We want a small six-axis robot arm of our own in the catalogue. The buyers are technical colleges and small assembly shops: tending a machine, loading trays, teaching automation. Plan on about 400 a year. It has to carry 7 kg, gripper included, and reach 710 mm from the base axis to the wrist centre. Speed matters in demos and in cycle time, so I want 400°/s at the base, 300°/s at the shoulder and 700°/s at the tool. The base should turn at least 150° each way, and the arm should be able to bend over backwards and work behind itself. It should come back to the same point within 0.05 mm.

Two people must be able to lift it onto a bench, so aim for 37 kg. The base sits between the rails of our machine tables and can't be wider than 270 mm. It bolts down with four M10 on a 180 mm square, and the tool face is ISO 9409-1-31.5-4-M5. It runs from the controller cabinet we already sell: 220 V, 2.2 kW, one size 16B plug. Customers also want a 4 mm air line and twelve signal lines out at the forearm, and no cables hanging along the outside.

It works indoors in dry, dusty rooms, so IP40. It mustn't drop its load when the power goes, and it has to know where it is when it's switched back on, even after a summer unplugged. Students will drive it into its ends sooner or later. When they do, the big parts have to survive and the customer should only have to swap something small. How you build it, and who makes what, is up to you.

---

**What the shoulder has to hold**

The hardest static case is the arm stretched out level. I split the reach into 30 mm from the base axis to the shoulder axis, a 340 mm upper arm, and a forearm whose wrist centre lies 338 mm out and 35 mm up from the elbow. That forearm is √(338² + 35²) = 339.8 mm long, so the reach is 709.8 mm. The tool face is 85 mm further on. The payload alone puts 7 × 9.81 × 0.765 = 53 N·m on the shoulder (J2). With the links' own weight I estimate 116 N·m, to be confirmed once the castings can be weighed.

The repeatability settles the kind of gear. At 710 mm, 0.05 mm is 15 seconds of arc, and a planetary gear with one minute of backlash would already give 0.2 mm. So every joint gets a strain wave gear.

At J2 a 750 W motor of 2.39 N·m sits directly on a size 32 gear. At 50:1 it would give 2.39 × 51 × 0.70 = 85 N·m, which can't hold the arm. At 100:1 it gives 2.39 × 101 × 0.70 = 169 N·m before seal drag. The price is input speed: 340°/s needs 340 × 101 / 6 = 5,700 rpm, so this gear runs in oil, behind a lip seal and O-rings.

At the elbow (J3) the payload asks 7 × 9.81 × 0.425 = 29 N·m. The forearm and wrist add at most 21 N·m, even with all 6.2 kg taken at the wrist centre. A 400 W motor, a 20:30 belt and a size 25 gear at 50:1 give 1.27 × 1.5 × 50 × 0.70 × 0.96 = 64 N·m.

The base joint (J1) carries no gravity torque, only inertia. I estimate 11 kg·m² with the arm out, so its 250 N·m peak reaches 400°/s in about 0.3 s. The gear's own peak is 281 N·m.

**A free way for the cables**

Thirteen leads and lines must get from the base to the links without showing. That decides the layout as much as the torque does.

A motor in line under J1 would be simplest, but it would fill the one place where the cables can rise. I hang the motor beside the axis, 61.2 mm back, and drive a hollow shaft through a 28:44 belt. An acetal tube of 29 mm bore, screwed to the shoulder, keeps the leads off the fast shaft.

At J2 I weigh hanging the arm on one side of the shoulder against carrying it in a fork. Hung on one side, everything rests on one bearing and the cables get no free side. In a fork, the gear takes the near cheek. The far cheek carries a hollow trunnion of 92 mm bore in a 6820 bearing, and the leads cross there. They lie in one rolling loop between a nylon tray on the shoulder and a nylon ring on the motor's brake. The loop folds over on itself through the 238° of travel, so nothing slides on a casting. The J2 motor lies inside the arm's drum, and its rear end reaches out through the trunnion.

The elbow repeats the fork with a trunnion of 42 mm bore, and J4 has a tube of 17 mm bore. The upper arm's fork is relieved so that the forearm can fold right back, at any roll, within a radius of 80 mm.

**Keeping weight out of the wrist**

A J6 motor in line with the tool would be 86 mm long, plus 18.5 mm of gear. That is 104.5 mm, more than the 85 mm from wrist centre to tool face, and it adds 0.6 kg at the far end. Instead both wrist motors lie across the forearm. One drives J5 through a belt and a size 17 cup gear. The other drives J6 through a belt, a pair of spiral mitre gears and a flat size 17 gear. The wrist keeps a clear 15 mm bore. J6 turns with J5, and the controller has to correct for that.

J5 is rated at 16.6 N·m. The payload at the tool face takes 7 × 9.81 × 0.085 = 5.8 N·m, so there is room for a gripper that puts the load further out.

**Links as castings**

The five links and the wrist are hollow, with machined seats facing several ways. At 400 a year I sand-cast them in A356 with cores. A milling cutter can't reach the closed hollow of the upper arm, and a steel die couldn't release it. Walls are mostly 5 mm, with 1° of draft and 2 mm of stock on machined faces. In the narrow shank of the upper arm strength isn't the issue: J2's 300 N·m peak puts about 4 MPa into it, and a full-speed stop, 30 kN × 70.5 mm = 2,100 N·m, about 28 MPa. A356 yields at about 80 MPa even as cast. The forks and stop seats have still to be worked out for such a stop.

Each fork is one casting. The inner link goes in between the cheeks, then a hub from one side and a trunnion (at the wrist, a cartridge) from the other pick it up, so every seat can be bored from outside. The trunnions have 0.2 mm of float in their cheeks until the bearing has lined them up.

Hubs, carriers and trunnions are turned or milled in 6061. Input shafts are 42CrMo4, ground on the journals. Pulleys are 7075 with hard-anodised teeth. Motor plates are laser-cut steel with slots that tension the belts. Motors, gears, bearings, belts, seals and mitre gears are bought.

**When someone drives into the end**

Behind the controller's limits, J1, J2 and J3 have hard stops that are meant to be spent. At J1 a lug on the shoulder meets a padded S355 blade 1° past the ±170° range. The drive's peak presses with 250 / 0.12 = 2.1 kN and bends the blade to about 180 MPa, so it stays straight. A full-speed hit bends it over, and two M8 screws release it. But that hit brings ½ × 11 × 7.85² = 340 J. At yield the blade resists with 0.355 × 16 × 12² / 4 = 204 N·m over about 1.13 rad, so it takes only 230 J before the lug rides over it. It must be made stronger.

J2 has a 7075 block between two acetal buffers, and J3 a 7075 block that meets nylon pads. There a full-speed hit also spends the support bearing, which is a bigger job than I would like. The buffers must crush further, at a force the bearing survives; their stroke has to be worked out, and will cost some travel.

**Building and servicing it**

The J1 drive is built on its carrier and dropped into the base. Shoulder, upper arm, elbow, forearm and wrist follow in that order. The harness is drawn in link by link, with the plug housings clipped on last, so no plug has to pass a tube. Gauge pins, slots and datum pads set the zero of each axis. The encoder battery hangs on a small door in the rear plate, and is changed with the controller on, so that the encoders keep their turn counts.

**Against the brief**

- Reach 710 mm: met to the nearest millimetre, at 709.8 mm.
- Payload 7 kg: met on paper for the drives. Even with the load's centre 100 mm beyond the tool face, J2 needs an estimated 123 of the 145 N·m that seal drag leaves, J3 at most 57 of 60, and J4 and J5 13 each of 16.6. The tilting load on the gears' own bearings is still to be checked.
- Speeds: met by the gearing, at 450, 340 and 820°/s; with 7 kg on the tool, to be tested. They need more than the motors' rated 3,000 rpm, so they are for moves and not for continuous running.
- Base travel: met, ±170°.
- Working behind itself: met, the upper arm leans 105° back and the forearm swings up and back through 205°. The longer buffer strokes will take some of both, but 90° of each already points the forearm level to the rear.
- Repeatability 0.05 mm: to be tested.
- Mass 37 kg: missed, 42.0 kg by estimate. Full-length gears are one reason; the flat ones are lighter, but their ratings are too low outside J6. Thinner castings alone won't lose the extra 5 kg: motors and gears weigh 17.3 kg, and if all the rest were 5 mm wall, going to 4 mm, about the least for sand-cast links of this size, would save only 24.7 / 5 = 4.9 kg. The lightly stressed walls must be thinned as far as stiffness allows; would you take an arm that is still over 37 kg?
- Base width under 270 mm: met, 235 mm, and 260 mm over the circle that the shoulder's stop lug sweeps.
- Foot, tool face, signal lines, air line, hidden cables: met, with four 11 mm holes on a 180 mm square, four M5 on a 31.5 mm circle, a 12-pin socket, and all leads inside the castings and covers. The air line ends in three switched 4 mm outlets.
- Plug: size 16B, as asked. Its contacts must still be matched to your cabinet's.
- 2.2 kW: to be tested. The six motors' ratings add up to 2,300 W, so a cycle that loaded them all fully at once would exceed it. So does J1's run-up alone, for a moment: 250 N·m at 400°/s, or 7.0 rad/s, takes 250 × 7.0 / (0.70 × 0.96) = 2,600 W. The controller must cap the whole arm's draw at 2,200 W, of which brakes, valves and encoders take 24 × 2.25 + 5 × 0.6 = 57 W; please confirm that your cabinet can. This slows such moves; the test must show by how much.
- IP40: to be tested. The cast covers and the rear plate have gaskets.
- Holding the load: met for the arm, with a brake on every motor; a gripper on the air valves must be one that keeps its grip without power. J2's holds 2.63 × 101 = 266 N·m against 123, and J3's 1.4 × 1.5 × 50 = 105 N·m against 57. All but J2's hold through a belt. A torn belt at J3, J4 or J5 would let the load fall, so these belts' safety factors and change intervals must be set before release.
- Knowing its position: met on paper. The battery keeps the encoders' turn counts for 5,200 mAh / 0.3 mA = 17,000 hours, far longer than a summer.
- Surviving a crash: to be tested at all three stops, once J1's blade is stronger and the buffers are longer. Missed at J4 and J5, which have none: past the controller's limits J4 would twist the harness, and J5 would run the wrist into the forearm. Each needs a stop with a part to spend; J4's ±190° must come down to less than a full turn for a fixed one. "Something small" is missed at J2 and J3 after a full-speed hit, because of the bearing.
- 400 a year: suits sand casting, turning and laser cutting.

The upper arm also has thick corners where the shank meets the near side, and a thick rear pad for the J3 motor plate. Both are fed through thinner metal, so I'll section them on the first casting.

**Crash stops, belts and weight still open**

The model that follows has none of these changes yet. The stops at J1 to J5 and the belts' safety factors and change intervals hold up its release, and so does the weight until it is down or you accept it.

design.py (build123d, millimetres) builds the pieces and their assembly, and ends with product, the parts list, where each made piece names the folder of its shop programs. Part 1 of 5:

FILE: design.py
"""Six-axis jointed arm: 7 kg payload, 710 mm reach.

Each link is drawn in its own frame: x along the level joint axes (+x is the near side), -y forward, z up.
Castings are drawn raw, with draft and machining stock, and then cut by their lists of flats, pockets and holes.
"""
import math
from bisect import bisect
from functools import cache
from itertools import accumulate
from typing import NamedTuple

from build123d import *


# ---------------------------------------------------------------- axes and pose
J2_HEIGHT, J2_FORWARD = 375, 30
UPPER_ARM, J4_OFFSET, FOREARM, FLANGE_FACE = 340, 35, 338, 85
POSE = dict(J1=-15, J2=-44, J3=27, J4=-32, J5=35, J6=0)  # from upright arm and level forearm; J2, J3, J5 count forward and down
TRAVEL = dict(J1=(-170, 170), J2=(-105, 133), J3=(-205, 65), J4=(-190, 190), J5=(-120, 120), J6=(-360, 360))

BASE = Location()
SHOULDER = Rot(0, 0, POSE["J1"])
ARM = SHOULDER * Pos(0, -J2_FORWARD, J2_HEIGHT) * Rot(POSE["J2"], 0, 0)
ELBOW = ARM * Pos(0, 0, UPPER_ARM) * Rot(POSE["J3"], 0, 0)
FORE = ELBOW * Pos(0, 0, J4_OFFSET) * Rot(0, POSE["J4"], 0)
WRIST = FORE * Pos(0, -FOREARM, 0) * Rot(POSE["J5"], 0, 0)
TOOL = WRIST * Rot(0, POSE["J6"], 0)

# ---------------------------------------------------------------- shop sizes
WALL, STOCK, DRAFT = 5, 2, math.tan(math.radians(1))  # cast wall, machining stock, draft
BLEND, RIM_BLEND = 3, 5  # the least fillet of a casting, and the rounding of the shoulder's cheeks
PRINT = 30  # how far a core reaches out into the sand
FIT, GEAR_FIT, LARGE_FIT, LEAD_IN = 0.03, 0.02, 0.1, 0.5  # play of a pilot, of one that centres a strain wave gear, and of the J1 carrier; the chamfer of a seat
# One ring of each ball bearing is pressed, by that ring, and the other one slides.
SHAFT_PRESS, SEAT_PRESS, SMALL_PRESS, SLIDE = 0.011, 0.016, 0.01, 0.012  # on a k5 journal, in an N6 seat, in a small one, and the play of the sliding ring
TRACK, TUBE_PRESS = 0.05, 0.04  # a seal's track lies under its journal, so that the ring passes it unmarked; of a guide tube in its seat
END_PLAY, FLOAT, CLAMP_GAP = 0.3, 0.2, 0.2  # beside a floating bearing; round a pilot that a bearing centres; by which a seat is shorter than the hub that is clamped on it
SHIM, SHIM_ROOM = 0.3, 0.35  # shims are chosen at assembly, from 0.1 to 0.6, to leave a shaft 0.05 of end play or to set a gear's mesh
ZERO_SLOT = 3  # width and depth of the slots that a gauge blade lines up at a joint's zero
GASKET, SEAM = 1, 0.8  # gasket as cut, and as squeezed by the torque of the cover screws
PITCH = {2.5: 0.45, 3: 0.5, 4: 0.7, 5: 0.8, 6: 1, 8: 1.25, 10: 1, 12: 1.5}  # M10 and M12 are the fine threads of fittings
CLEAR = {2.5: 2.9, 3: 3.4, 4: 4.5, 5: 5.5, 6: 6.6, 8: 9, 10: 11}
HEAD = {2.5: 4.5, 3: 5.5, 4: 7, 5: 8.5, 6: 10, 8: 13, 10: 16}


class Holes(NamedTuple):
    """Holes that go down from a face. kind: drill, tap, tap through, ream, spot (flat bottom), seat (a fit, with a lead-in) or undercut (behind a smaller bore).
    above: metal that is cleared over the face; cored: the size at which the hole is cast."""
    face: Location
    at: list
    d: float
    depth: float
    kind: str = "drill"
    above: float = 0
    cored: float = 0


class Flat(NamedTuple):
    """A milled face: all that stands over the box (u0, v0, u1, v1) goes."""
    face: Location
    box: tuple
    above: float


class Pocket(NamedTuple):
    """A milled pocket over the floor `face`, inside an outline of circles."""
    face: Location
    outline: list
    above: float


class Bearing(NamedTuple):
    name: str
    bore: float
    outside: float
    width: float
    grams: float

    @property
    def seat(self):
        return self.outside - (SEAT_PRESS if self.outside > 18 else SMALL_PRESS)

    @property
    def slide(self):
        return self.outside + SLIDE

    @property
    def land(self):
        """The outside of the inner ring."""
        return round(self.bore + 0.325 * (self.outside - self.bore), 1)


class Seal(NamedTuple):
    bore: float
    outside: float
    width: float


class Reducer(NamedTuple):
    """A strain wave unit. z = 0 is the flexspline's flange; the circular spline's face is at `height`, the wave generator's hub ends at `hub`."""
    size: int
    ratio: int
    d: float
    flange: float
    outer: tuple  # screws, circle, thread
    ring_d: float
    height: float
    inner: tuple
    bore: float
    shaft: float
    collar: float
    hub: float
    key: tuple  # width, length
    o_ring: tuple  # bore, cord
    grams: float

    seat = property(lambda r: r.shaft + 1)  # of the wave generator


class Motor(NamedTuple):
    """A servo motor. z = 0 is its mounting face, the shaft points to +z."""
    watts: int
    torque: float
    frame: float
    flange: float
    pilot: float
    holes: tuple
    ends: tuple  # where stator, brake and encoder end behind the face
    rounds: tuple  # diameters of rotor, brake and encoder
    plugs: tuple  # the places of its power plug and its encoder plug behind the face
    journal: float
    shoulder: float
    shaft: float
    seat: float
    key: tuple
    end_thread: float
    grams: float


class Pulley(NamedTuple):
    """A pulley for an HTD 5M or a 3GT belt. Its teeth run from z = 0 to width; the flange lies under them or over them."""
    teeth: int
    pitch: int
    flange_over: bool

    pitch_d = property(lambda p: p.teeth * p.pitch / math.pi)
    outside = property(lambda p: round(p.pitch_d - {3: 0.76, 5: 1.14}[p.pitch], 2))
    width = property(lambda p: {3: 7.5, 5: 14}[p.pitch])
    flange = property(lambda p: {3: 1, 5: 1.5}[p.pitch])
    flange_d = property(lambda p: round(p.outside + {3: 4, 5: 5}[p.pitch]))
    groove = property(lambda p: {3: (1.14, 0.85, 0.25, 12), 5: (2.16, 1.6, 0.48, 6)}[p.pitch])  # depth, bottom radius, tip radius, flare of a flank


def facing(way, x=0, y=0, z=0):
    """The face through a point that looks along an axis; on upright faces v is z."""
    normal, u = {"+X": ((1, 0, 0), (0, 1, 0)), "-X": ((-1, 0, 0), (0, -1, 0)), "+Y": ((0, 1, 0), (-1, 0, 0)),
                 "-Y": ((0, -1, 0), (1, 0, 0)), "+Z": ((0, 0, 1), (1, 0, 0)), "-Z": ((0, 0, -1), (1, 0, 0))}[way]
    return Plane((x, y, z), x_dir=u, z_dir=normal).location


def up(z):
    return Pos(0, 0, z)


def polar(r, degrees):
    return r * math.cos(math.radians(degrees)), r * math.sin(math.radians(degrees))


def ring(count, circle, first=None):
    """Points round a circle, half a step off the axes unless `first` says otherwise."""
    return [polar(circle / 2, (180 / count if first is None else first) + 360 * k / count) for k in range(count)]


def corners(u, v, at=(0, 0)):
    return [(at[0] + a * u, at[1] + b * v) for a, b in ((1, -1), (1, 1), (-1, 1), (-1, -1))]


def oblong(u0, v0, u1, v1, r):
    """A rectangle with round corners, as an outline of circles."""
    return [(u1 - r, v0 + r, r), (u1 - r, v1 - r, r), (u0 + r, v1 - r, r), (u0 + r, v0 + r, r)]


def bowed(radius, half, width):
    """A slot with round ends that follows a circle, `half` degrees each way from +u, as an outline of circles."""
    return [(*polar(radius, -half), width / 2), (0, 0, radius + width / 2 - 0.01), (*polar(radius, half), width / 2), (0, 0, width / 2 - radius + 0.01)]


def flipped(points):
    """The same points or circles, seen from the other side."""
    return [(-p[0], *p[1:]) for p in reversed(points)]


CENTRE = [(0, 0)]

# ---------------------------------------------------------------- bought drive parts
# The motors have the standard faces of their frames, and are ordered with short keyed shafts.
# J1 to J4 have full-length hat units with a crossed roller bearing, J5 a full-length cup set without one, and J6 a flat hat unit.
MOTOR_80 = Motor(750, 2.39, 80, 7, 70, (4, 90, 5), (50, 104, 126), (46, 72, 40), (76, 122.5), 22, 10, 19, 15.3, (6, 12), 6, 2800)
MOTOR_60 = Motor(400, 1.27, 60, 7, 50, (4, 70, 4), (62, 93, 114), (32, 56, 40), (78, 103), 17, 8, 14, 15.3, (5, 12), 5, 1500)
MOTOR_40 = Motor(100, 0.32, 40, 4, 30, (2, 46, 4), (42, 67, 86), (20, 36, 34), (54, 75), 12, 3, 8, 8.8, (3, 8), 3, 600)
MOTOR_40_LONG = MOTOR_40._replace(watts=150, torque=0.477, ends=(54, 79, 98), plugs=(61, 73), grams=700)
# Each motor has two keyed and latched plugs. Power: 2 x 3 contacts at 4.2 pitch, 600 V 13 A, for phases, earth and brake. Encoder: 2 x 4 at 2 pitch, 50 V 2 A, with the screen.
PLUGS = [(14, 10), (10, 6.5)]  # across the motor and along it; the 80 frame has them angled
BRAKE_THREADS = (4, 57, 3)  # in the end face of the 80 frame's brake
END_WASHER = {3: (12, 1), 4: (14, 0.8), 5: (18, 2), 6: (22, 2)}  # outside, thickness

# Rated and peak torque in N m: R1 99 and 281, R2 178 and 433, R3 72 (mean) and 127, R4 33 and 73, R5 21 and 44, R6 11 and 23.
R1 = Reducer(32, 50, 142, 32, (12, 132, 5), 110, 42, (16, 100, 5), 82, 45, 16, 42, (4, 16), (105, 2), 2700)
# R2 runs in oil, which allows its input 7000 rpm; it is filled through the J2 hub before the plug goes in.
R2 = R1._replace(ratio=100, shaft=MOTOR_80.shaft, collar=2, hub=21.5, key=MOTOR_80.key, grams=2900)
R3 = Reducer(25, 50, 110, 27.5, (12, 102, 4), 85, 34, (16, 77, 4), 65, 15, 10, 31, (5, 14), (80, 1.5), 1250)
R4 = Reducer(20, 50, 90, 20, (12, 84, 3), 70, 29, (16, 62, 3), 52, 30, 9, 29, (3, 12), (65, 1.5), 750)
R5 = Reducer(17, 50, 60, 6.5, (16, 54, 3), 27, 26.5, (6, 19, 5), 43.2, 10, 10, 16.5, (3, 6), (), 150)  # d and flange: its circular spline; ring_d: the cup's boss
R6 = Reducer(17, 50, 80, 15, (12, 74, 3), 62, 18.5, (12, 52, 3), 43, 25, 2, 14.5, (3, 8), (58, 1.5), 420)
CUP_BOSS, CUP_WALL, CUP_PILOT, CUP_DOWEL = 3, 0.4, 2, [(10.5, 0)]  # the boss lies CUP_PILOT deep in its seat

B685, B6703 = Bearing("685", 5, 11, 5, 2), Bearing("6703", 17, 23, 4, 4)
B6800, B6902, B6705 = Bearing("6800", 10, 19, 5, 5), Bearing("6902", 15, 28, 7, 16), Bearing("6705", 25, 32, 4, 7)
B6905, B6806, B6809 = Bearing("6905", 25, 42, 9, 42), Bearing("6806", 30, 42, 7, 25), Bearing("6809", 45, 58, 7, 39)
B6810, B6711, B6820 = Bearing("6810", 50, 65, 7, 50), Bearing("6711", 55, 68, 7, 48), Bearing("6820", 100, 125, 13, 310)
SEAL_1, SEAL_2, SEAL_3 = Seal(45, 55, 4), Seal(30, 37, 4), Seal(15, 24, 5)
SEAL_4, SEAL_5, SEAL_6, PINION_SEAL = Seal(30, 37, 4), Seal(13, 19, 3), Seal(17, 23, 3), Seal(12, 16, 3)
SEAL_GAP = 0.5  # between a seal and its bearing

P1_MOTOR, P1_INPUT = Pulley(28, 5, False), Pulley(44, 5, True)
P3_MOTOR, P3_INPUT = Pulley(20, 5, False), Pulley(30, 5, True)
P4_MOTOR, P4_INPUT = Pulley(30, 3, False), Pulley(42, 3, True)
P_WRIST_MOTOR, P5_INPUT, P6_INPUT = Pulley(24, 3, True), Pulley(30, 3, False), Pulley(22, 3, False)
PULLEY_HUB = (16, 3.5)  # of the small keyed pulleys
CENTRES = dict(J1=61.2, J3=169.8, J4=41.6, J5=141, J6=97.5)  # for belts of 305, 465, 192, 363 and 264
BELT_FORM, BELT_WIDTH, BELT_BACK = {3: "3GT", 5: "HTD 5M"}, {3: 6, 5: 12}, {3: 1.2, 5: 1.7}
MITRE_TEETH, MITRE_MODULE, MITRE_FACE, MITRE_SPIRAL, MITRE_TIP = 36, 1, 6, 35, 1.08  # the last: the slope of the tip cone
CROWN_BORE, CROWN_HUB, CROWN_BACK, PINION_HUB, PINION_BACK, GEAR_NOSE = 22, 31, 29, 20, 27, 14
MITRE_LEAD = 200  # the pinion winds into mesh along its spiral
CROWN_KEY, PINION_KEY, GEAR_KEY_AT, SET_SCREW_AT = (2, 10), (3, 10), 21, 24

# ---------------------------------------------------------------- base
FOOT, FOOT_HEIGHT, FOOT_CORNER, FOOT_HOLES, FOOT_LAND = 103.5, 20, 12, 90, 18.5
PAD_FACE, PAD_HALF, PAD_HOLES, PAD_HEIGHT = 110.5, 50, 40, 11
ANCHOR_LANDS = [(11, 7.5), (8, 11)]  # how far two cuts take each washer's land in from its hole, along x and y
BASE_TOP, BASE_FLOOR, RING_R = 206, 8, 117.5
SOLE_OPENING = [(56, -40, 20), (60, 50, 16), (44, 77, 12), (0, 63, 30), (-44, 77, 12), (-60, 50, 16), (-56, -40, 20)]  # the way to the J1 belt's screws and the harness ties
SOLE_LAP, SOLE_RECESS, SOLE_SHEET, SOLE_SCREWS = 8, 3.5, 1.5, [(x, y) for x in (-80, 80) for y in (-40, 50)]
# Rows of a lofted body: z, front y, rear y, far x, near x, fullness of the far and of the near half (2 is an ellipse).
COLUMN = [(z, -a, a, a, a, n, n) for z, a, n in ((4, 102, 2.5), (30, 104, 2.5), (100, 109.5, 2.25), (180, 116, 2.03), (212, 117.8, 2))]
COLUMN_BLEND = [(z, -a, a, a, a, 2.5, 2.5) for z, a in ((19, 109), (23, 105.2), (31, 103.4))]
BOX_HALF, BOX_REAR, BOX_TOP, BOX_BOTTOM = 72, 168, 204, 17
BOX_SIDE = [(BOX_REAR - 2, BOX_BOTTOM + 5, 5), (BOX_REAR - 2, 181, 5), (137, BOX_TOP - 5, 5), (65, BOX_TOP - 5, 5), (65, BOX_BOTTOM + 5, 5)]
BOX_ROOM = oblong(60, BOX_BOTTOM + WALL, BOX_REAR - 8, 180, 6)
REAR_PLATE_AT, REAR_PLATE, REAR_OPENING = 100, (68, 78, 5), (56, 68)  # half sizes, thickness
REAR_SCREWS = [(u, v) for u in (-62, 62) for v in (-70, 0, 70)]
EARTH_AT, EARTH_PLATE, EARTH_SCREWS = (131.5, 96), (45, 29, 3), [(-8.5, 8.5), (11.5, 8.5), (11.5, 1.5)]
# The J1 stop: the shoulder's lug meets a pad 1 degree past the range; at speed the long steel blade bends over in its well, and is then replaced
STOP_AT, STOP_FLOOR, STOP_THICK, STOP_FOOT, STOP_BLADE, STOP_SCREWS, STOP_PAD = 128, 168, 16, (32, 12), 12, 23, (4, 18)
STOP_WELL, STOP_WELL_FLOOR = oblong(-STOP_FOOT[0] - 5, -STOP_THICK / 2 - 1.5, STOP_FOOT[0] + 5, STOP_THICK / 2 + 2.5, 4), 13
EARTH_EAR, EARTH_EAR_SINK, EARTH_EAR_THICK = (-49, -12), 7.5, 6.5  # inside the rear opening
TIE_POSTS, TIE_POST = [(-81, 22), (81, 22)], 80
CARRIER_D, CARRIER_SEAT, CARRIER_TOP, J1_SEAT = 224, 186, 194, 182
CARRIER_SCREWS = [polar(103, -90 + 40 * k) for k in range(-3, 4)]
CARRIER_DOWEL = [polar(103, -70)]
J1_MOTOR_FACE, J1_PLATE = 135, 5
J1_SPACERS = [(62, 56), (50, 82), (-50, 82), (-62, 56)]
J1_SHAFT_BORE, J1_SHAFT_SCREWS, J1_SHAFT_END = 35, (6, 40, 3), 153.5
J1_TUBE, J1_TUBE_FLANGE, J1_TUBE_SCREWS, J1_TUBE_END = (33, 29), (82, 3), (3, 72, 3), 142
CONNECTOR_AT, CONNECTOR_CUT, CONNECTOR_HOLES = (0, -42), (86, 35), (51.5, 16)  # a size 16B housing
CONNECTOR_DEPTH, AIR_INLET_DEPTH = 22, 13  # behind the rear plate's outer face
LUG_THICK, LUG_NECK, LUG_BARREL = 0.8, 6.5, 7  # an earth lead's ring lug
EARTH_LEAD = 1.5  # mm2; the lugs at the ends of the earth chain take one lead, the others two
AIR_INLET_AT, BOARD_AT, BOARD, BOARD_HOLES, BOARD_LIFT = (-30, -5), (-22, 38), (56, 44, 1.6), (24, 18), 8
DOOR_AT, DOOR, DOOR_CUT, DOOR_SCREWS = (32, 26), (42, 80, 2), (34, 62), [(0, -35.5), (0, 35.5)]
BATTERY, BATTERY_SCREWS = (31, 58, 17), [(0, -15), (0, 15)]

# ---------------------------------------------------------------- shoulder
SHOULDER_RIM, RING_HEIGHT, RING_THICK, RING_GAP = 207.5, 8, 1.5, 9  # the gap: degrees each side of the lug
DRUM_R, NEAR_CHEEK, FAR_CHEEK, RUN_GAP = 78, 65, 75.5, 1.5
J2_AT = (-J2_FORWARD, J2_HEIGHT)
SHOULDER_ROWS = [(200, -RING_R, RING_R, RING_R, RING_R, 2, 2), (232, -RING_R, RING_R, RING_R, RING_R, 2, 2), (252, -118, 117, RING_R, RING_R, 2.3, 2.02),
                 (285, -120, 113, 118, RING_R, 3.2, 2.15), (320, -124, 98, 120, 116, 3.6, 2.45), (375, -130, 70, 122, 117, 3.6, 2.9),
                 (415, -124, 62, 122, 114, 3.6, 2.8), (436, -116, 56, 122, 108, 3.6, 2.6), (458, -106, 46, 122, 95, 3.6, 2.4)]
FRONT_WAIST, REAR_WAIST = (-140, 283, -59), (129, 296, -59)
SHOULDER_SIDE = [(-150, 212.5, 8), (150, 212.5, 8), (150, 228, 8), REAR_WAIST, (*J2_AT, DRUM_R), FRONT_WAIST, (-156, 215, 8)]
CHEEK_RELIEF = (56, 11)  # where the near cheek steps back for the arm, and how far
FLOOR_TOP, FLOOR_KNEE, FLOOR_REAR, FLOOR_SLOPE, FLOOR_COVER = 264, -24, 34, 19, (61, 39, 29, 2)  # cover: half width, length down the front and the rear slope, thickness
FLOOR_OPENING, FLOOR_SCREWS, FLOOR_SLOPE_SCREWS = 114, [(-45, 11), (45, 11)], [(-45, -22), (45, -22)]
FLOOR_BLEND, BLEND_RUN_OUT, NEAR_RUN_OUT = 14, (7, 30), (-80, -58)  # into the cheeks; it runs out at the rear, where the arm comes down, and on the near side before the cover
DECK = (J1_SEAT + R1.height, 231, 237)  # the reducer's seat, the foot of the hollow over it, top of the hub
DECK_HUB, WEB_UNDER, WEB_OVER = 61, [(106.5, 225), (69, 223)], [(114, 231.5), (67, 234)]  # the web tapers from 11 at the hub to 7 at the wall
DECK_EARTH = (50, 0)
LUG = [(-5, -127.5, 2.5), (5, -127.5, 2.5), (8, -112, 2.5), (-8, -112, 2.5)]
LUG_TOP = 226  # at its tip; it rises as the floor does
SIDE_PAD_AT, SIDE_PAD_FACE, SIDE_PAD_HOLES = 238, 124.5, 15  # at J1's zero it is parallel to the foot's datum pad
CAP_SEAT, CAP_R, CAP_DEPTH, CAP_SCREWS = 112, 59, 13, ring(4, 80, 60)
CAP_CONE, LAND_TIP = (10, 12), 254  # how far the cap's boss spreads, and over what height; where the flat under the cap runs out
J2_PIN_R, J2_PIN_ANGLE = 86, 55  # at J2's zero a gauge pin goes through the near cheek's ear into the arm
J2_PIN, J2_EAR_OUTLINE = polar(J2_PIN_R, J2_PIN_ANGLE), [(72, -24, 2), (85.5, -12, -8), (J2_PIN_R, 0, 8), (85.5, 12, -8), (72, 24, 2)]  # the ear blends into the rim
J2_EAR, J2_EAR_FACE, ZERO_PIN = (J2_AT[0] + J2_PIN[0], J2_AT[1] + J2_PIN[1]), 80, 6
J2_SEAT, J2_ADAPTER, J2_LEDGE_THICK = 23, 8, 12
J2_HUB, J2_HUB_SEAT, J2_HUB_WEB = (R2.bore, 113, 72), 100, 6  # body, brim, pocket
# Angles about J2 count from straight up toward the rear.
# The J2 stop is a block in the far cheek. Its tongue runs in a groove of the drum, between two acetal buffers that meet the groove's ends just past the range.
# The drive's peak and the arm's weight squeeze a buffer by 30 MPa, and it springs back. At full speed and load it is upset by 5 at 25 to 30 kN, takes 130 J,
# and is replaced, as is the support bearing; the links have room for these 4 degrees
J2_STOP_R, J2_STOP_ANGLE, J2_GROOVE, OVERRUN = 70.5, 135, (9, 27), 0.5  # groove: width, depth
J2_TONGUE, J2_BUFFER, BUFFER_PIN = 26, (8, 16, 26.5), (3, 12)  # tongue: length; buffer: width, length, height
J2_STOP_BODY, J2_STOP_FOOT, J2_STOP_SINK = (71.5, 20, 11), (72, 30, 13), 5  # radius, half angle and width
STOP_FLANGE, STOP_PLAY, GROOVE_RING = 8, 0.2, (61.5, 42)  # the ring of the drum that has the groove: its bore's radius, and its inner face
J2_HUB_HOLE, J2_HUB_PLUG = 23, (25, 5)  # the way to the motor's end screw, and its plug
J2_HUB_RING, J2_RING_SEAT = (83, 2), (88, 1.6)  # the O-ring under the hub's brim that keeps the gear's oil in: bore and cord, and its recess in the cheek
J2_SCREW_SEAL = (6.7, 11, 1)  # the M6 bonded seal under the motor's end screw, whose head lies in the oil
J2_TRUNNION, J2_TRUNNION_SEAT, J2_TRUNNION_SCREWS = (92, 106, 127, 5), 84, (8, 116, 5)  # bore, pilot, flange and its thickness
FAR_SEAT, FAR_STEP = 92, 250
FAR_COVER = [(52, 272, 20), (*J2_AT, DRUM_R - 0.5), (*FRONT_WAIST[:2], -59.5), (-60, 272, 20)]
FAR_COVER_SCREWS = [(-90, 416), (-101, 357), (-76, 290), (-50, 445), (3, 440), (43, 383), (59, 305), (-52, 257), (44, 257)]
FAR_WINDOW, FAR_DUCT = oblong(-47, 261, 22, 291, 5), oblong(-45, 238, 20, 285, 5)  # the cables' way into the far cover

# ---------------------------------------------------------------- upper arm
SHANK = [(14, -60, 75, 58, 58, 8, 8), (50, -55, 78.5, 58, 58, 8, 8), (64, -45.5, 79, 57, 57, 8, 8), (80, -38.5, 79.5, 57, 57, 8, 8), (98, -36, 79.5, 58, 58, 7.5, 7.5),
         (111, -36, 79.5, 62, 62, 6.5, 6.5), (121, -36, 79.5, 69, 69, 5.2, 5.2), (132, -36, 79.5, 76, 76, 4.6, 4.6), (150, -36, 79.5, 79, 79, 5, 5), (178, -35, 78.5, 80, 80, 5.5, 5.5)]
SHANK_ROOM = [(30, -34, 72, 52, 52, 6, 6), (100, -30.5, 74, 52, 52, 6, 6), (165, -28, 71, 52, 52, 5, 5)]
LOBE = [(22, 176, 57), (-1, 338, 61), (-335, 200, -300)]
LOBE_SEAT, LOBE_RIM, PRONG, LOBE_BLEND = 92, 6, 65, (10, 158)  # the blend into the shank, and the height at which it has run out
FORK_SLOT = [(-74, 116, 15), (3, 212, -10), (36.5, 208.5, -10), (67.5, 193, 13), (112, 168, 15), (112, 420, 15), (-112, 420, 15), (-112, 116, 15)]
FORE_SWING = 80  # the radius in which the forearm's root rolls, with its clearance
COVER_DEPTH, COVER_LEAN, COVER_EDGE, COVER_WALL, SCREW_NOTCH, TAP_RING = 24.7, 9, 11, 3.5, 8, (13, 2)
ARM_COVER_SCREWS = [(-51, 364), (-42, 284), (-30, 213), (-13, 138), (65, 147), (67, 239), (57, 314), (27, 387)]
ARM_BOSS, RISER_BOSS, RISER_SCREWS = 9, 12, [ARM_COVER_SCREWS[k] for k in (0, 4)]  # the screws' bosses; two on the near side are thicker, as risers feed through them
ARM_COVER_TAPS = [(12, 270), (42, 270)]
J3_EAR, J3_EAR_FACE = (-72, 324), 73
# The J3 stop is a block in the far prong, which meets a nylon pad on either flank of the elbow's dog just past the range.
# The drive's peak squeezes a pad by 12 MPa. At full speed and load it is upset by 3.3 at 21 kN, takes 70 J, and is replaced, as is the support bearing
J3_STOP_ANGLE, J3_TONGUE, J3_TONGUE_TIP, J3_STOP_SCREWS = -56, (43, 64, 7), 53.5, 17  # tongue: its inner and outer end, half width
DOG_TOP, DOG_PAD, J3_PIN_AT = 63, (12, 21, 10), (50, 209)  # pad: thickness, length, height; radius and angle of the zero pin
ARM_EARTH = (-22, 272)
J3_SEAT, J3_HUB, J3_HUB_SEAT, J3_HUB_FACE, J3_HUB_SCREWS = 30.5, (85, 101, 64), 78, 85, (8, 93, 4)
J3_TRUNNION, J3_TRUNNION_SEAT, J3_TRUNNION_SCREWS = (42, 54, 80, 5), 76, (6, 68, 4)
J3_MOTOR_FACE, J3_PLATE, J3_BELT_LEAN, J3_MOTOR_TURN = 80, 5, 7.5, 15  # the motor turns a flat side to the folded-back forearm
J3_PLATE_SCREWS = [(-40, -6), (40, 6), (0, 48)]
J3_PLATE_OUTLINE = [(*polar(35, J3_MOTOR_TURN - 45), 6.5), (*J3_PLATE_SCREWS[1], 7), (*J3_PLATE_SCREWS[2], 8),
                    (*polar(35, J3_MOTOR_TURN + 135), 6.5), (*J3_PLATE_SCREWS[0], 7), (*polar(35, J3_MOTOR_TURN + 225), 6.5)]
J3_PULLEY_SEAT, J3_PULLEY_KEY = 12, (4, 12)
ARM_BAR, BAR_SPAN = (12, 248), 56

# ---------------------------------------------------------------- elbow
ELBOW_HALF, ELBOW_FRONT, ELBOW_REAR, BELLY, BARREL_R = 52, -109, 60, -60, 70
ELBOW_SIDE = [(-106, J4_OFFSET - 47, 5), (-81, -32, -15), (0, 0, BARREL_R), (53, J4_OFFSET + 42, 10), (-106, J4_OFFSET + 47, 5)]
ELBOW_BOSS, ELBOW_FAR_BOSS = 59, 39
ELBOW_COVER, ELBOW_COVER_DEPTH, ELBOW_COVER_SCREWS = oblong(-48, -34, 48, 81, 9), 10, corners(43, 51, (0, 23.5))
ELBOW_OPENING, ELBOW_EARTH, ELBOW_TIE_HOLES = [(31, -17, 12), (37, 52, 6), (-16, 52, 6), (-16, -23, 6)], (-14, 68), [(16, 66), (24, 66)]
BELLY_PLATE, BELLY_OPENING, BELLY_SCREWS = (46, 34, 2), oblong(-34, -20, 20, 20, 8), corners(41, 28)
ELBOW_PLUG = (8, 76)
J4_CARRIER, J4_CARRIER_THICK, J4_CARRIER_PILOT, J4_CARRIER_SCREWS = 49, 10, (78, 12), corners(41.5, 41.5)
J4_MOTOR_FACE, J4_MOTOR_ASIDE, SMALL_PLATE, J4_PLATE_SCREWS = -42, -2, 4, [(-26, -6), (-26, 14)]
J4_SHAFT_BORE, J4_SHAFT_SCREWS, J4_SHAFT_END, J4_TUBE, J4_TUBE_END = 21, (6, 25.5, 2.5), -52, (20, 17), -44

# ---------------------------------------------------------------- forearm and wrist
FORE_REAR, FORE_SEAT, FORE_COVER_DEPTH, NOSE_R, FORE_HALF = -111, 51, 9.5, 45, 51.5
FORE_SIDE = [(FORE_REAR - 1, -FORE_HALF + 4, 4), (FORE_REAR - 1, FORE_HALF - 4, 4), (-FOREARM, 0, NOSE_R)]
FORE_COVER = [(FORE_REAR - 4.5, -FORE_HALF + 5, 4), (FORE_REAR - 4.5, FORE_HALF - 5, 4), (-FOREARM, 0, NOSE_R - 1)]
FORE_COVER_SCREWS = [(-FOREARM - 40.5, 0), *[(y, side * z) for y, z in ((-306, 41), (-216, 43.5), (-125, 46)) for side in (-1, 1)]]
FORE_COVER_TAPS = [(-258, -19), (-258, 19)]
FORE_EARTH = (-172, -29.5)
FORE_PRONG, FORE_BOSS, FORE_WEB, FORE_ROOM_REAR = 43.5, 31.5, 37, -139
FORE_NOTCH = [(-420, -80, 5), (-236, -80, 5), (-278.5, 0, -9), (-236, 80, 5), (-420, 80, 5)]
FORE_NOTCH_PLAN = [(FORE_PRONG - 8, -430, 8), (FORE_PRONG - 8, -299, 8), (41, -272, -8), (25, -220, 8), (-25, -220, 8), (-41, -272, -8), (8 - FORE_PRONG, -299, 8), (8 - FORE_PRONG, -430, 8)]
FORE_WINDOW = oblong(-265.5, -22, -166, 22, 4)
BELT_FLOOR, BELT_POCKET = 47.5, [(-158, -32, 8), (-158, 32, 8), (-FOREARM, 0, 37.5)]
WRIST_MOTOR_FACE, MOTOR_POCKET, WRIST_PLATE_SCREWS = 42, oblong(-272, -36.5, -160, 36.5, 7), [(0, -29), (0, 29)]
J4_SEAT, J4_TUBE_BOSS, J4_TUBE_NOSE = -129, -154, 19.5
J4_CABLE_CIRCLE, J4_INSERT = 9.8, 10  # the seven leads in the tube, and the length of the insert that grips them
J4_LEADS = {"J5": None, "user": 32, "air": 92, "earth": 152, "J5 encoder": 212, "J6 encoder": 272, "J6": 332}  # their angles round the one in the middle
VALVE_AT, VALVE, VALVE_CEILING, VALVE_PORTS, VALVE_SCREWS = -211, (32, 52, 18), 42, [(0, -11), (0, 0), (0, 11)], [(0, -21), (0, 21)]
SOCKET_AT, SOCKET_SEAT, SOCKET_THREAD = (22, -166), 49.5, 12
WRIST_HALF, WRIST_R, HEAD_R, HEAD_FRONT, HEAD_REAR, NECK_R = 30, 39, 41.5, 64, 47.5, 29
J5_SEAT, J5_HUB, J5_HUB_SEAT, J5_HUB_SCREWS = 19, (23, 75), 42.5, (8, 68, 3)  # hub: boss and brim
CUP_ROOM, NEAR_BEARING_AT, BEARING_RELIEF = 46, 22, 63
J6_SEAT, GEAR_ROOM, GEAR_ROOM_FLOOR, GREASE_PORT = 53, 39, 12, -36
GEAR_ROOM_STEP = (35, 3)  # the crown's room narrows at its floor, and leaves a closed wall to the J5 gear
CARTRIDGE_SCREWS, CARTRIDGE_END, FAR_BEARING_AT, CARTRIDGE_SCREW_SEAT = (4, 46.5, 3), 44.5, 36, 36
RETAINER = (64, 70.6, 1.2)  # the spiral ring behind the far J5 bearing: bore, groove, thickness
J6_SHAFT_BORE, J6_TUBE, J6_TUBE_END = 18, (17, 15), 38
# The tool flange: ISO 9409-1-31.5-4-M5.
FLANGE_D, FLANGE_PLATE, FLANGE_BOSS, FLANGE_PILOT, FLANGE_CIRCLE = 62, 5, 40, (20, 6), 31.5

# ---------------------------------------------------------------- harness
# All leads cross J2 in one rolling loop under the shoulder's far cover. They are laced into three flat layers, which lie against the wall of a tray on the shoulder,
# fold back, and lie round the hub of a ring on the J2 motor. Each layer's leads and their diameters, from the tray's floor outward; a power lead has its joint's name.
LOOP_LAYERS = [{"J4": 4, "J3": 4.5, "J2": 5, "J2 encoder": 3}, {"J6": 4, "user": 4, "air": 4, "J5": 4},
               {"J3 encoder": 3, "J4 encoder": 3, "J6 encoder": 3, "J5 encoder": 3, "earth": 3}]
LEADS = {lead: d for layer in LOOP_LAYERS for lead, d in layer.items()}
J1_ROWS = {-1: ["J4", "J3", "J2", "J6", "J5"], 1: ["J2 encoder", "user", "air", "J3 encoder", "J4 encoder", "J6 encoder", "J5 encoder"]}  # in the J1 tube, from front to rear
DUCT_Y = -14  # the middle of the ribbon in the shoulder
LOOP_HUB, LOOP_WALL, LOOP_FLOOR, LOOP_TOP, LOOP_SKIN = 22, 63, 94, 112.5, 1.5  # two radii, two distances from the arm's middle, and the thickness of the walls
LOOP_ENTRY, LOOP_CLAMP, LOOP_FOLD, TRAY_END = 225, 212, 330, 380  # where the leads meet the wall, where the ring's tie holds them, and the fold with J2 right back
TRAY_TONGUE, TIE, LINER, TRAY_SCREWS = (22, 13), (14, 17.2, 3.6, 1), (126, 0.5), ring(4, 116, 0)  # tongue: length, place of its tie; tie: opening, width, thickness
RING_SLEEVE, RING_WINDOW, WAY_R = (43.5, 58), (28, 84, 188), 39.5  # sleeve: bore's radius, end; window: inner radius, angles; the radius at which the leads pass the trunnion
# From there on the leads turn with the arm. Each has its angle in the trunnion, and the way and the radius by which it goes round the motor to the shank: power at the rear, encoders in front.
DRUM_WAYS = {"J2": (90, 0, 0), "J3": (102, -1, 43), "J4": (110, -1, 48), "J5": (120, -1, 52.5), "air": (127, -1, 57), "user": (134, -1, 61.5), "J6": (141, -1, 66),
             "earth": (150, 1, 56), "J5 encoder": (156, 1, 52.5), "J6 encoder": (162, 1, 49), "J4 encoder": (168, 1, 45.5), "J3 encoder": (174, 1, 42)}
DRUM_PLANE, DRUM_EXITS = -38.5, {-1: 66, 1: 305}
ARM_RIBBON = ["earth", "J5 encoder", "J6 encoder", "J4 encoder", "J4", "J5", "air", "user", "J6"]  # from front to rear
ELBOW_LOOP = [(-39.5, 0, 0), (-39.5, 45, 25), (-39.5, 45, 68), (0, 45, 68), (0, 10, J4_OFFSET)]  # the bundle's corners between the J3 trunnion and the J4 tube


# ================================================================ ways of drawing
def hull(circles, grow=0):
    """The outline that runs anticlockwise round circles (u, v, r) on their tangents; a negative r is a hollow."""
    circles = [(Vector(u, v), max(r + grow, 0.5) if r > 0 > grow else r + grow) for u, v, r in circles]
    if len(circles) == 1:
        return Wire.make_circle(circles[0][1], Plane(circles[0][0]))
    pairs = list(zip(circles, circles[1:] + circles[:1]))
    normals = [math.degrees(math.atan2((b - a).Y, (b - a).X) - math.acos((ra - rb) / (b - a).length)) for (a, ra), (b, rb) in pairs]
    edges = []
    for ((a, ra), (b, rb)), before, after in zip(pairs, normals[-1:] + normals, normals):
        sweep = (after - before) % 360 if ra > 0 else -((before - after) % 360)
        edges.append(Edge.make_three_point_arc(*(a + Vector(polar(ra, before + sweep * t)) for t in (0, 0.5, 1))))
        edges.append(Edge.make_line(a + Vector(polar(ra, after)), b + Vector(polar(rb, after))))
    return Wire(edges)


def slab(circles, face, z0, z1, grow=0, top_grow=None):
    """An outline on a face, raised from z0 to z1; with top_grow its sides lean."""
    if top_grow is None:
        return Solid.extrude(Face(hull(circles, grow)), (0, 0, z1 - z0)).moved(face * up(z0))
    return Solid.make_loft([hull(circles, grow).moved(face * up(z0)), hull(circles, top_grow).moved(face * up(z1))], ruled=True)


SIDE = facing("+X")


def across(circles, x0, x1, grow=0):
    """A side outline (y, z) between two values of x."""
    return slab(circles, SIDE, x0, x1, grow)


def drawn(circles, far, near, true_at=0):
    """A side outline (y, z) with draft both ways from the parting at x = 0; it has its size at x = true_at."""
    return Solid.make_loft([hull(circles, (true_at - abs(x)) * DRAFT).moved(SIDE * up(x)) for x in (-far, 0, near)], ruled=True)


def rod(face, d, z0, z1, at=(0, 0)):
    return Solid.make_cylinder(d / 2, z1 - z0).moved(face * Pos(*at, z0))


def block(x0, y0, z0, x1, y1, z1):
    return Solid.make_box(x1 - x0, y1 - y0, z1 - z0, Plane((x0, y0, z0)))


def section(z, y0, y1, far, near, n_far, n_near, slope):
    """One level outline of a lofted body; both halves lean in from the parting by slope."""
    y, half, edges = (y0 + y1) / 2, (y1 - y0) / 2, []
    for wide, power in ((near, n_near), (-far, n_far)):
        lean = slope * abs(wide)
        turns = [k * math.pi / 400 for k in range(401)]
        rise = [abs(math.sin(t)) ** (2 / power) if 0 < k < 400 else 0 for k, t in enumerate(turns)]
        fine = [Vector(wide * r, y + (half - lean * r) * math.copysign(abs(math.cos(t)) ** (2 / power), math.cos(t)), z) for t, r in zip(turns, rise)]
        run = [0, *accumulate((b - a).length for a, b in zip(fine, fine[1:]))]
        spots = [(bisect(run, s := run[-1] * k / 16) - 1, s) for k in range(1, 16)]
        points = [fine[0], *(fine[i] + (fine[i + 1] - fine[i]) * ((s - run[i]) / (run[i + 1] - run[i])) for i, s in spots), fine[-1]]
        ways = [Vector(way * wide, -lean, 0).normalized() * (run[-1] / 16) for way in (1, -1)]
        edges.append(Edge.make_spline(points, ways, parameters=list(range(17)), scale=False))
    return Wire(edges)


def lofted(rows, wall=0, slope=0, count=16):
    """A smooth body through rows, taken at even steps on curves that never overshoot them; with wall, the room inside it."""
    rows = [(z, y0 + wall, y1 - wall, far - wall, near - wall, *n) for z, y0, y1, far, near, *n in rows]
    rates = [[(v - u) / (b[0] - a[0]) for u, v in zip(a, b)] for a, b in zip(rows, rows[1:])]
    slopes = [rates[0], *([2 * p * q / (p + q) if p * q > 0 else 0 for p, q in zip(a, b)] for a, b in zip(rates, rates[1:])), rates[-1]]
    sections = []
    for i in range(count):
        z = rows[0][0] + (rows[-1][0] - rows[0][0]) * i / (count - 1)
        k = min(bisect([r[0] for r in rows], z), len(rows) - 1) - 1
        h = rows[k + 1][0] - rows[k][0]
        t = (z - rows[k][0]) / h
        sections.append(section(*((1 + 2 * t) * (1 - t) ** 2 * a + t * (1 - t) ** 2 * h * p + t * t * (3 - 2 * t) * b + t * t * (t - 1) * h * q
                                  for a, b, p, q in zip(rows[k], rows[k + 1], slopes[k], slopes[k + 1])), slope))
    return Solid.make_loft(sections)


def softened(solid, radius, axis=Axis.X, ends=(0, -1)):
    """Rounds the rims of a solid's end faces."""
    faces = solid.faces().sort_by(axis)
    return solid.fillet(radius, [edge for k in ends for edge in faces[k].edges()])


def chamfered(profile):
    """The corners (r, z) of a turned profile; a third number breaks that corner."""
    points = []
    for before, here, after in zip(profile[-1:] + profile, profile, profile[1:] + profile[:1]):
        corner = Vector(here[:2])
        points += [corner + (Vector(other[:2]) - corner).normalized() * here[2] for other in (before, after)] if here[2:] else [corner]
    return [(round(p.X, 4), round(p.Y, 4)) for p in points]


def turn(profile, face=BASE, mode=Mode.ADD):
    """Feature: a profile revolved about the z of a face."""
    with BuildSketch(Plane.XZ) as half:
        Polygon(*chamfered(profile), align=None)
    add(Solid.revolve(half.sketch.face(), 360, Axis.Z).moved(face), mode=mode)


def cutters(cut):
    """The room that a flat, a pocket or a set of holes takes."""
    if isinstance(cut, Flat):
        return [block(*cut.box[:2], 0, *cut.box[2:], cut.above).moved(cut.face)]
    if isinstance(cut, Pocket):
        return [slab(cut.outline, cut.face, 0, cut.above)]
    r = cut.d / 2
    mouth = [(r, -LEAD_IN), (r + LEAD_IN, 0)] if cut.kind == "seat" else [(r, cut.above)]
    half = Wire.make_polygon([(x, 0, z) for x, z in ((0, -cut.depth), (r, -cut.depth), *mouth, (0, mouth[-1][1]))])
    return [Solid.revolve(Face(half), 360, Axis.Z).moved(cut.face * Pos(*at)) for at in cut.at]


def machine(cuts):
    """Feature: a piece's flats and pockets, then its bores, then its holes."""
    stage = lambda cut: 0 if not isinstance(cut, Holes) else 1 if cut.kind in ("spot", "seat") else 2
    for k in sorted({stage(cut) for cut in cuts.values()}):
        add([tool for cut in cuts.values() if stage(cut) == k for tool in cutters(cut)], mode=Mode.SUBTRACT, clean=k < 2)


def tapped(face, pattern, depth, kind="tap"):
    return Holes(face, ring(*pattern[:2]), pattern[2], depth, kind)


def cleared(face, pattern, depth):
    return Holes(face, ring(*pattern[:2]), CLEAR[pattern[2]], depth)


def sunk(face, at, thread, depth, above=0):
    """Counterbores for socket heads."""
    return Holes(face, at, {2.5: 5, 3: 6, 4: 8, 5: 10, 6: 11}[thread], depth, "spot", above)


def zero_slot(face, start, end, way=90):
    """A slot in a face that runs outward from its middle."""
    return Pocket(face * up(-ZERO_SLOT), [(*polar(r, way), ZERO_SLOT / 2) for r in (start, end)], ZERO_SLOT)


def seal_floor(bearing, seal, shim=0):
    """The depth of a seal's seat behind its bearing."""
    return bearing.width + shim + SEAL_GAP + seal.width


def from_below(points):
    return [(p[0], -p[1], *p[2:]) for p in reversed(points)]


def grown(circles, by):
    return [(u, v, r + by) for u, v, r in circles]


def key_shape(shaft, key, middle, taller=0):
    """A round-ended key in a shaft about z, on the +x side."""
    w, length = key
    return slab([(0, middle - (length - w) / 2, w / 2), (0, middle + (length - w) / 2, w / 2)], SIDE, shaft / 2 - 0.6 * w, shaft / 2 + 0.4 * w + taller)


def keyway_reach(shaft, key):
    return shaft / 2 + 0.4 * key[0] + 0.1


def keyway(shaft, key):
    return block(0, -key[0] / 2, -50, keyway_reach(shaft, key), key[0] / 2, 50)


# ================================================================ base
REAR = facing("+Y", y=BOX_REAR, z=REAR_PLATE_AT)
EARTH = facing("+X", BOX_HALF, *EARTH_AT)
EAR_FACE = REAR * Pos(*EARTH_EAR, -EARTH_EAR_SINK)


@cache
def base_outside():
    inset = FOOT - FOOT_CORNER
    crown = FOOT + inset * DRAFT - 30
    foot = [(inset, -inset, FOOT_CORNER), (inset, inset, FOOT_CORNER), (0, crown, 30), (-inset, inset, FOOT_CORNER), (-inset, -inset, FOOT_CORNER), (0, -crown, 30)]
    with BuildPart() as plan:
        add(slab(foot, BASE, -10, 40))
        add(slab(oblong(-PAD_FACE - STOCK, -PAD_HALF, PAD_FACE + STOCK, PAD_HALF, 4), BASE, -10, 40))
    with BuildPart() as column:
        add(lofted(COLUMN, count=10))
        add(softened(drawn(BOX_SIDE, BOX_HALF, BOX_HALF, BOX_HALF), BLEND))
        fillet(column.edges(Select.NEW), BLEND)
    with BuildPart() as p:
        add(drawn(oblong(-130, -STOCK, 130, FOOT_HEIGHT, BLEND), 120, 120, FOOT))
        add(lofted(COLUMN_BLEND, count=7))
        add(plan.part, mode=Mode.INTERSECT)
        add(column.part)
        add(slab(oblong(-24, -16, 24, 16, 3), EARTH, -1, 1.5))  # stock for the earth plate's pad
        add(block(RING_R - 0.8, -0.75, BASE_TOP - 7, RING_R + 2, 0.75, BASE_TOP + 10), mode=Mode.SUBTRACT)  # zero mark
    return p.part


@cache
def base_core():
    ledge = CARRIER_SEAT + STOCK
    with BuildPart() as p:
        add(lofted(COLUMN, WALL, count=10) & block(-130, -130, BASE_FLOOR, 130, 130, CARRIER_SEAT - 8))
        add(softened(across(BOX_ROOM, WALL - BOX_HALF, BOX_HALF - WALL), 4))
        add(rod(BASE, CARRIER_D - 8, CARRIER_SEAT - 10, ledge))
        add([slab([(x, y, 9), (1.1 * x, 1.1 * y, 9)], BASE, ledge - 20, ledge) for x, y in CARRIER_SCREWS + CARRIER_DOWEL], mode=Mode.SUBTRACT)
        add([rod(BASE, CARRIER_D - 2 * STOCK, ledge, BASE_TOP + STOCK), rod(BASE, 2 * RING_R + 6, BASE_TOP + STOCK, BASE_TOP + PRINT)])
        add(slab(oblong(-REAR_OPENING[0], -REAR_OPENING[1], *REAR_OPENING, 8), REAR, -12, PRINT))
        add(softened(slab(STOP_WELL, Pos(0, STOP_AT), STOP_FLOOR - STOP_WELL_FLOOR, CARRIER_SEAT, WALL), BLEND, Axis.Z, [0]), mode=Mode.SUBTRACT)
        fillet(p.edges(Select.NEW), BLEND)
        add(slab(SOLE_OPENING, BASE, -PRINT, BASE_FLOOR + 1))
        add(slab([(0, 0, 5.5), (-22, 0, 7)], EAR_FACE, -EARTH_EAR_THICK, 1.5), mode=Mode.SUBTRACT)
    return p.part

BASE_CUTS = {
    "sole": Flat(facing("-Z"), (-150, -140, 150, 140), 6),
    "anchor holes": Holes(facing("-Z"), corners(FOOT_HOLES, FOOT_HOLES), CLEAR[10], FOOT_HEIGHT + 1),
    "locating holes": Holes(facing("-Z"), [(-95, -66), (95, 66)], 6, 8, "ream"),
    "cover recess": Pocket(facing("-Z", z=SOLE_RECESS), from_below(grown(SOLE_OPENING, SOLE_LAP + 0.5)), SOLE_RECESS),
    "cover threads": Holes(facing("-Z", z=SOLE_RECESS), from_below(SOLE_SCREWS), 3, BASE_FLOOR - SOLE_RECESS, "tap through"),
    "tie post threads": Holes(facing("-Z", z=SOLE_RECESS), from_below(TIE_POSTS), 4, BASE_FLOOR - SOLE_RECESS, "tap through"),
    "top rim": Flat(up(BASE_TOP), (-150, -150, 150, 150), 6),
    "carrier seat": Holes(up(BASE_TOP), CENTRE, CARRIER_D, BASE_TOP - CARRIER_SEAT, "seat", cored=185),
    "carrier threads": Holes(up(CARRIER_SEAT), CARRIER_SCREWS, 6, 13.5, "tap"),
    "carrier dowel": Holes(up(CARRIER_SEAT), CARRIER_DOWEL, 5, 8, "ream"),
    "stop pocket": Pocket(Pos(0, STOP_AT, STOP_FLOOR), STOP_WELL, BOX_TOP + 2 - STOP_FLOOR),
    "stop threads": Holes(Pos(0, STOP_AT, STOP_FLOOR), [(-STOP_SCREWS, 0), (STOP_SCREWS, 0)], 8, STOP_WELL_FLOOR, "tap through"),
    "rear face": Flat(REAR, (-110, -120, 110, 120), 6),
    "rear threads": Holes(REAR, REAR_SCREWS, 4, 8, "tap through"),
    "earth ear": Pocket(EAR_FACE, oblong(-6, -11, 8, 11, 4), 2.5),
    "earth ear thread": Holes(EAR_FACE, CENTRE, 4, EARTH_EAR_THICK, "tap through"),
    "earth pad": Pocket(EARTH, oblong(-26, -18, 34, 18, 6), 3),
    "earth threads": Holes(EARTH, EARTH_SCREWS, 3, WALL, "tap through"),
    **{f"{side} datum pad": Flat(facing(way, x), (-80, -24, 80, 23), 4) for side, way, x in (("near", "+X", PAD_FACE), ("far", "-X", -PAD_FACE))},
    **{f"{side} pad threads": Holes(facing(way, x), [(-PAD_HOLES, PAD_HEIGHT), (PAD_HOLES, PAD_HEIGHT)], 8, 11, "tap") for side, way, x in (("near", "+X", PAD_FACE), ("far", "-X", -PAD_FACE))},
    **{f"{side} pad pin hole": Holes(facing(way, x), [(0, PAD_HEIGHT)], 4, 6, "ream") for side, way, x in (("near", "+X", PAD_FACE), ("far", "-X", -PAD_FACE))},
    **{f"{side} washer land {k}, cut {n + 1}": Pocket(facing(way, x * (FOOT_HOLES - deep)), [(u, FOOT_LAND + 4, 4) for u in sorted((end * (FOOT_HOLES - long), end * 110))], 25)
       for side, way, x in (("near", "+X", 1), ("far", "-X", -1)) for k, end in ((1, -1), (2, 1)) for n, (deep, long) in enumerate(ANCHOR_LANDS)},
}


def make_base():
    with BuildPart() as p:
        add(base_outside())
        add(base_core(), mode=Mode.SUBTRACT)
        machine(BASE_CUTS)
    return p.part


# ================================================================ shoulder
FLOOR = Pos(0, FLOOR_KNEE, FLOOR_TOP)
FLOOR_LEVEL = FLOOR_REAR - FLOOR_KNEE
SLOPE, REAR_SLOPE = Rot(FLOOR_SLOPE, 0, 0), Pos(0, FLOOR_LEVEL) * Rot(-FLOOR_SLOPE, 0, 0)
J2_NEAR, J2_FAR = facing("+X", 0, *J2_AT), facing("-X", 0, *J2_AT)
FAR_FACE = facing("-X", -FAR_SEAT)
J2_STOP_SEAT, J2_STOP_SCREWS = J2_FAR * Rot(0, 0, 90 + J2_STOP_ANGLE) * up(FAR_SEAT - J2_STOP_SINK), [polar(J2_STOP_FOOT[0], side * J2_STOP_FOOT[1]) for side in (-1, 1)]
J2_STOP_NECK = FAR_SEAT - J2_STOP_SINK - FAR_CHEEK
RING_CUTTER = 10


def fork_gap(wall=0):
    """The room between the cheeks, over a floor that falls to the front and to the rear."""
    low = FLOOR_TOP - wall
    knee, rear = (y + side * wall * math.tan(math.radians(FLOOR_SLOPE / 2)) for y, side in ((FLOOR_KNEE, 1), (FLOOR_REAR, -1)))
    run, fall = polar(130, FLOOR_SLOPE)
    floor = [(knee - run, low - fall), (knee, low), (rear, low), (rear + run, low - fall), (rear + run, 470), (-147, 470)]
    near, (start, deep) = NEAR_CHEEK + wall, CHEEK_RELIEF
    front, rear = -RING_R - 10, RING_R + 3
    plan = [(-FAR_CHEEK - wall, front), (near, front), (near, start - 0.4 * wall), (near + deep, start + deep - 0.4 * wall), (near + deep, rear), (-FAR_CHEEK - wall, rear)]
    return (Solid.extrude(Face(Wire.make_polygon([(-100, y, z) for y, z in floor])), (200, 0, 0))
            & Solid.extrude(Face(Wire.make_polygon([(x, y, 200) for x, y in plan])), (0, 0, 300)))


def blended(gap, radius, side=-1):
    """The gap with its floor rounded into the far cheek, or into the near one (1)."""
    return gap.fillet(radius, [edge for edge in gap.edges() if side * edge.center().X > FLOOR_COVER[0] and edge.center().Z < FLOOR_TOP + 1 and (side < 0 or edge.center().Y < FLOOR_KNEE)])


def floor_blend(side, start, end):
    """The metal of that rounding; it is whole in front of `start`, and has run out at `end`."""
    floor = lambda y: FLOOR_TOP + min(y - FLOOR_KNEE, 0) * math.tan(math.radians(FLOOR_SLOPE))
    run_out = [(start, floor(start) + FLOOR_BLEND + 1), (end, floor(end) + 0.5), (end, 200), (-150, 200), (-150, floor(start) + FLOOR_BLEND + 1)]
    return (fork_gap() - blended(fork_gap(), FLOOR_BLEND, side)) & Solid.extrude(Face(Wire.make_polygon([(100 * side, y, z) for y, z in run_out])), (-60 * side, 0, 0))


def beyond_land(wall=0):
    """What lies outside the V-shaped flat that runs from the cap down to the side pad."""
    outline = [(RING_R + 0.2, LAND_TIP), (CAP_SEAT - 0.3, J2_HEIGHT - CAP_R), (CAP_SEAT - 0.3, 470), (140, 470), (140, LAND_TIP)]
    return Solid.extrude(Face(Wire.make_polygon([(x - wall, -130, z) for x, z in outline])), (0, 260, 0))


@cache
def shoulder_outside():
    with BuildPart() as p:
        add(lofted(SHOULDER_ROWS))
        add(drawn(SHOULDER_SIDE, 130, 130, 70), mode=Mode.INTERSECT)
        fillet([edge for edge in p.edges() if edge.center().Z > J2_HEIGHT and edge.center().X > NEAR_CHEEK], RIM_BLEND)
        add(block(-140, -140, FAR_STEP + STOCK, -FAR_SEAT - STOCK, 140, 470), mode=Mode.SUBTRACT)
        add(beyond_land(), mode=Mode.SUBTRACT)
        turn([(0, 85), (CAP_R + CAP_CONE[0], 85), (CAP_R + CAP_CONE[0], CAP_SEAT - CAP_CONE[1]), (CAP_R - 1, CAP_SEAT + STOCK), (0, CAP_SEAT + STOCK)], J2_NEAR)
        add(slab(LUG, BASE, SHOULDER_RIM - STOCK, LUG_TOP))
        fillet([edge for edge in p.edges(Select.NEW) if SHOULDER_RIM < edge.center().Z < LUG_TOP - 1], BLEND)
        add(slab(LUG, BASE, LUG_TOP - 1, LUG_TOP + 10) & block(-20, -5, -20, 20, 30, 0).moved(Pos(0, LUG[0][1] - LUG[0][2], LUG_TOP) * SLOPE))
        add(slab([(side * (SIDE_PAD_HOLES + 1), SIDE_PAD_AT, 7) for side in (-1, 1)], SIDE, 110, SIDE_PAD_FACE + STOCK, 1.5, 0))
        fillet(p.edges(Select.NEW), RIM_BLEND)
        add(slab([(*polar(reach, J2_PIN_ANGLE + off), r) for reach, off, r in J2_EAR_OUTLINE], J2_NEAR, 0, J2_EAR_FACE, 1.5, 0))
    return p.part


@cache
def shoulder_gap_core():
    with BuildPart() as p:
        add(fork_gap())
        fillet([edge for edge in p.edges() if edge.center().Z < FLOOR_TOP + 1 and abs(edge.center().X) > FLOOR_COVER[0]], BLEND)
        add([floor_blend(-1, *BLEND_RUN_OUT), floor_blend(1, *NEAR_RUN_OUT)], mode=Mode.SUBTRACT)
        add(rod(J2_NEAR, R2.ring_d + 6, NEAR_CHEEK - STOCK, NEAR_CHEEK), mode=Mode.SUBTRACT)  # stock for the reducer's seat
        add(block(NEAR_CHEEK - 1, J2_AT[0] - DRUM_R - 2, J2_HEIGHT - 0.75, NEAR_CHEEK + 7, J2_AT[0] - DRUM_R + 0.8, J2_HEIGHT + 0.75))  # zero mark
    return p.part


@cache
def shoulder_core():
    with BuildPart() as p:
        add(lofted(SHOULDER_ROWS, WALL))
        add(across(SHOULDER_SIDE, -130, 130, -WALL) & block(-FAR_CHEEK - WALL, -140, DECK[1], 130, 140, 470), mode=Mode.INTERSECT)
        add([fork_gap(WALL), beyond_land(WALL)], mode=Mode.SUBTRACT)
        add([rod(J2_NEAR, 2 * CAP_R, 60, 130), block(104, -26, DECK[0], 130, 26, SIDE_PAD_AT + 9)], mode=Mode.SUBTRACT)
        turn([(0, DECK[0]), (150, DECK[0]), (150, WEB_OVER[0][1]), *WEB_OVER, (DECK_HUB, DECK[2] + STOCK), (0, DECK[2] + STOCK)], mode=Mode.SUBTRACT)
        add(rod(BASE, FLOOR_OPENING, DECK[2] + STOCK, FLOOR_TOP + 5))
        add(across(FAR_WINDOW, -FAR_SEAT - PRINT, -FAR_CHEEK - WALL))
        add(across(FAR_DUCT, 3.5 - FAR_SEAT, 1 - FLOOR_COVER[0]) - blended(fork_gap(WALL), FLOOR_BLEND + WALL))
        add(rod(BASE, B6809.bore - 2, DECK[0] - 10, DECK[2] + 5))
        turn([(0, SHOULDER_RIM - PRINT), (RING_R - 7, SHOULDER_RIM - PRINT), (RING_R - 7, DECK[0] - 3), *WEB_UNDER, (DECK_HUB, DECK[0] - 4), (0, DECK[0] - 4)])
        add(rod(J2_NEAR, J2_HUB[0] - 2 * STOCK, NEAR_CHEEK - 5, CAP_SEAT + PRINT))
        add(rod(J2_NEAR, J2_HUB[1] + 1 - 2 * STOCK, J2_HUB_SEAT + STOCK, CAP_SEAT + PRINT))
        add(rod(J2_FAR, J2_TRUNNION[1] - 2 * STOCK, FAR_CHEEK - 5, FAR_SEAT + PRINT))
    return p.part


SHOULDER_CUTS = {
    "rim": Flat(facing("-Z", z=SHOULDER_RIM), (-160, -160, 160, 170), 6),
    "reducer boss": Holes(facing("-Z", z=DECK[0] - 4), CENTRE, 134, 2, "spot", cored=40),
    "reducer seat": Holes(facing("-Z", z=DECK[0] - 2), CENTRE, R1.ring_d, 2, "seat", cored=40),
    "shaft hole": Holes(facing("-Z", z=DECK[0]), CENTRE, B6809.bore + 3, DECK[2] + STOCK + 1 - DECK[0], "spot", cored=40),
    "seal seat": Holes(facing("-Z", z=DECK[0]), CENTRE, SEAL_1.outside, seal_floor(B6809, SEAL_1, SHIM_ROOM), "seat", cored=46),
    "bearing seat": Holes(facing("-Z", z=DECK[0]), CENTRE, B6809.slide, B6809.width + SHIM_ROOM, "seat", cored=53),
    "reducer screw holes": cleared(facing("-Z", z=DECK[0]), R1.inner, DECK[2] + STOCK - DECK[0]),
    "deck": Holes(up(DECK[2] + STOCK), CENTRE, R1.inner[1] + 11, STOCK, "spot", cored=46),
    "tube threads": tapped(up(DECK[2]), J1_TUBE_SCREWS, 6),
    "earth thread": Holes(up(DECK[2]), [DECK_EARTH], 4, 8, "tap"),
    "floor threads": Holes(FLOOR * REAR_SLOPE, FLOOR_SCREWS, 3, WALL, "tap through"),
    "slope threads": Holes(FLOOR * SLOPE, FLOOR_SLOPE_SCREWS, 3, WALL, "tap through"),
    "cap seat": Holes(J2_NEAR * up(CAP_SEAT + 6), CENTRE, 2 * CAP_R + 3, 6, "spot", cored=100),
    "hub recess": Holes(J2_NEAR * up(CAP_SEAT), CENTRE, J2_HUB[1] + 1, CAP_SEAT - J2_HUB_SEAT, "spot", cored=76),
    "O-ring recess": Holes(J2_NEAR * up(J2_HUB_SEAT), CENTRE, *J2_RING_SEAT, "spot", cored=76),
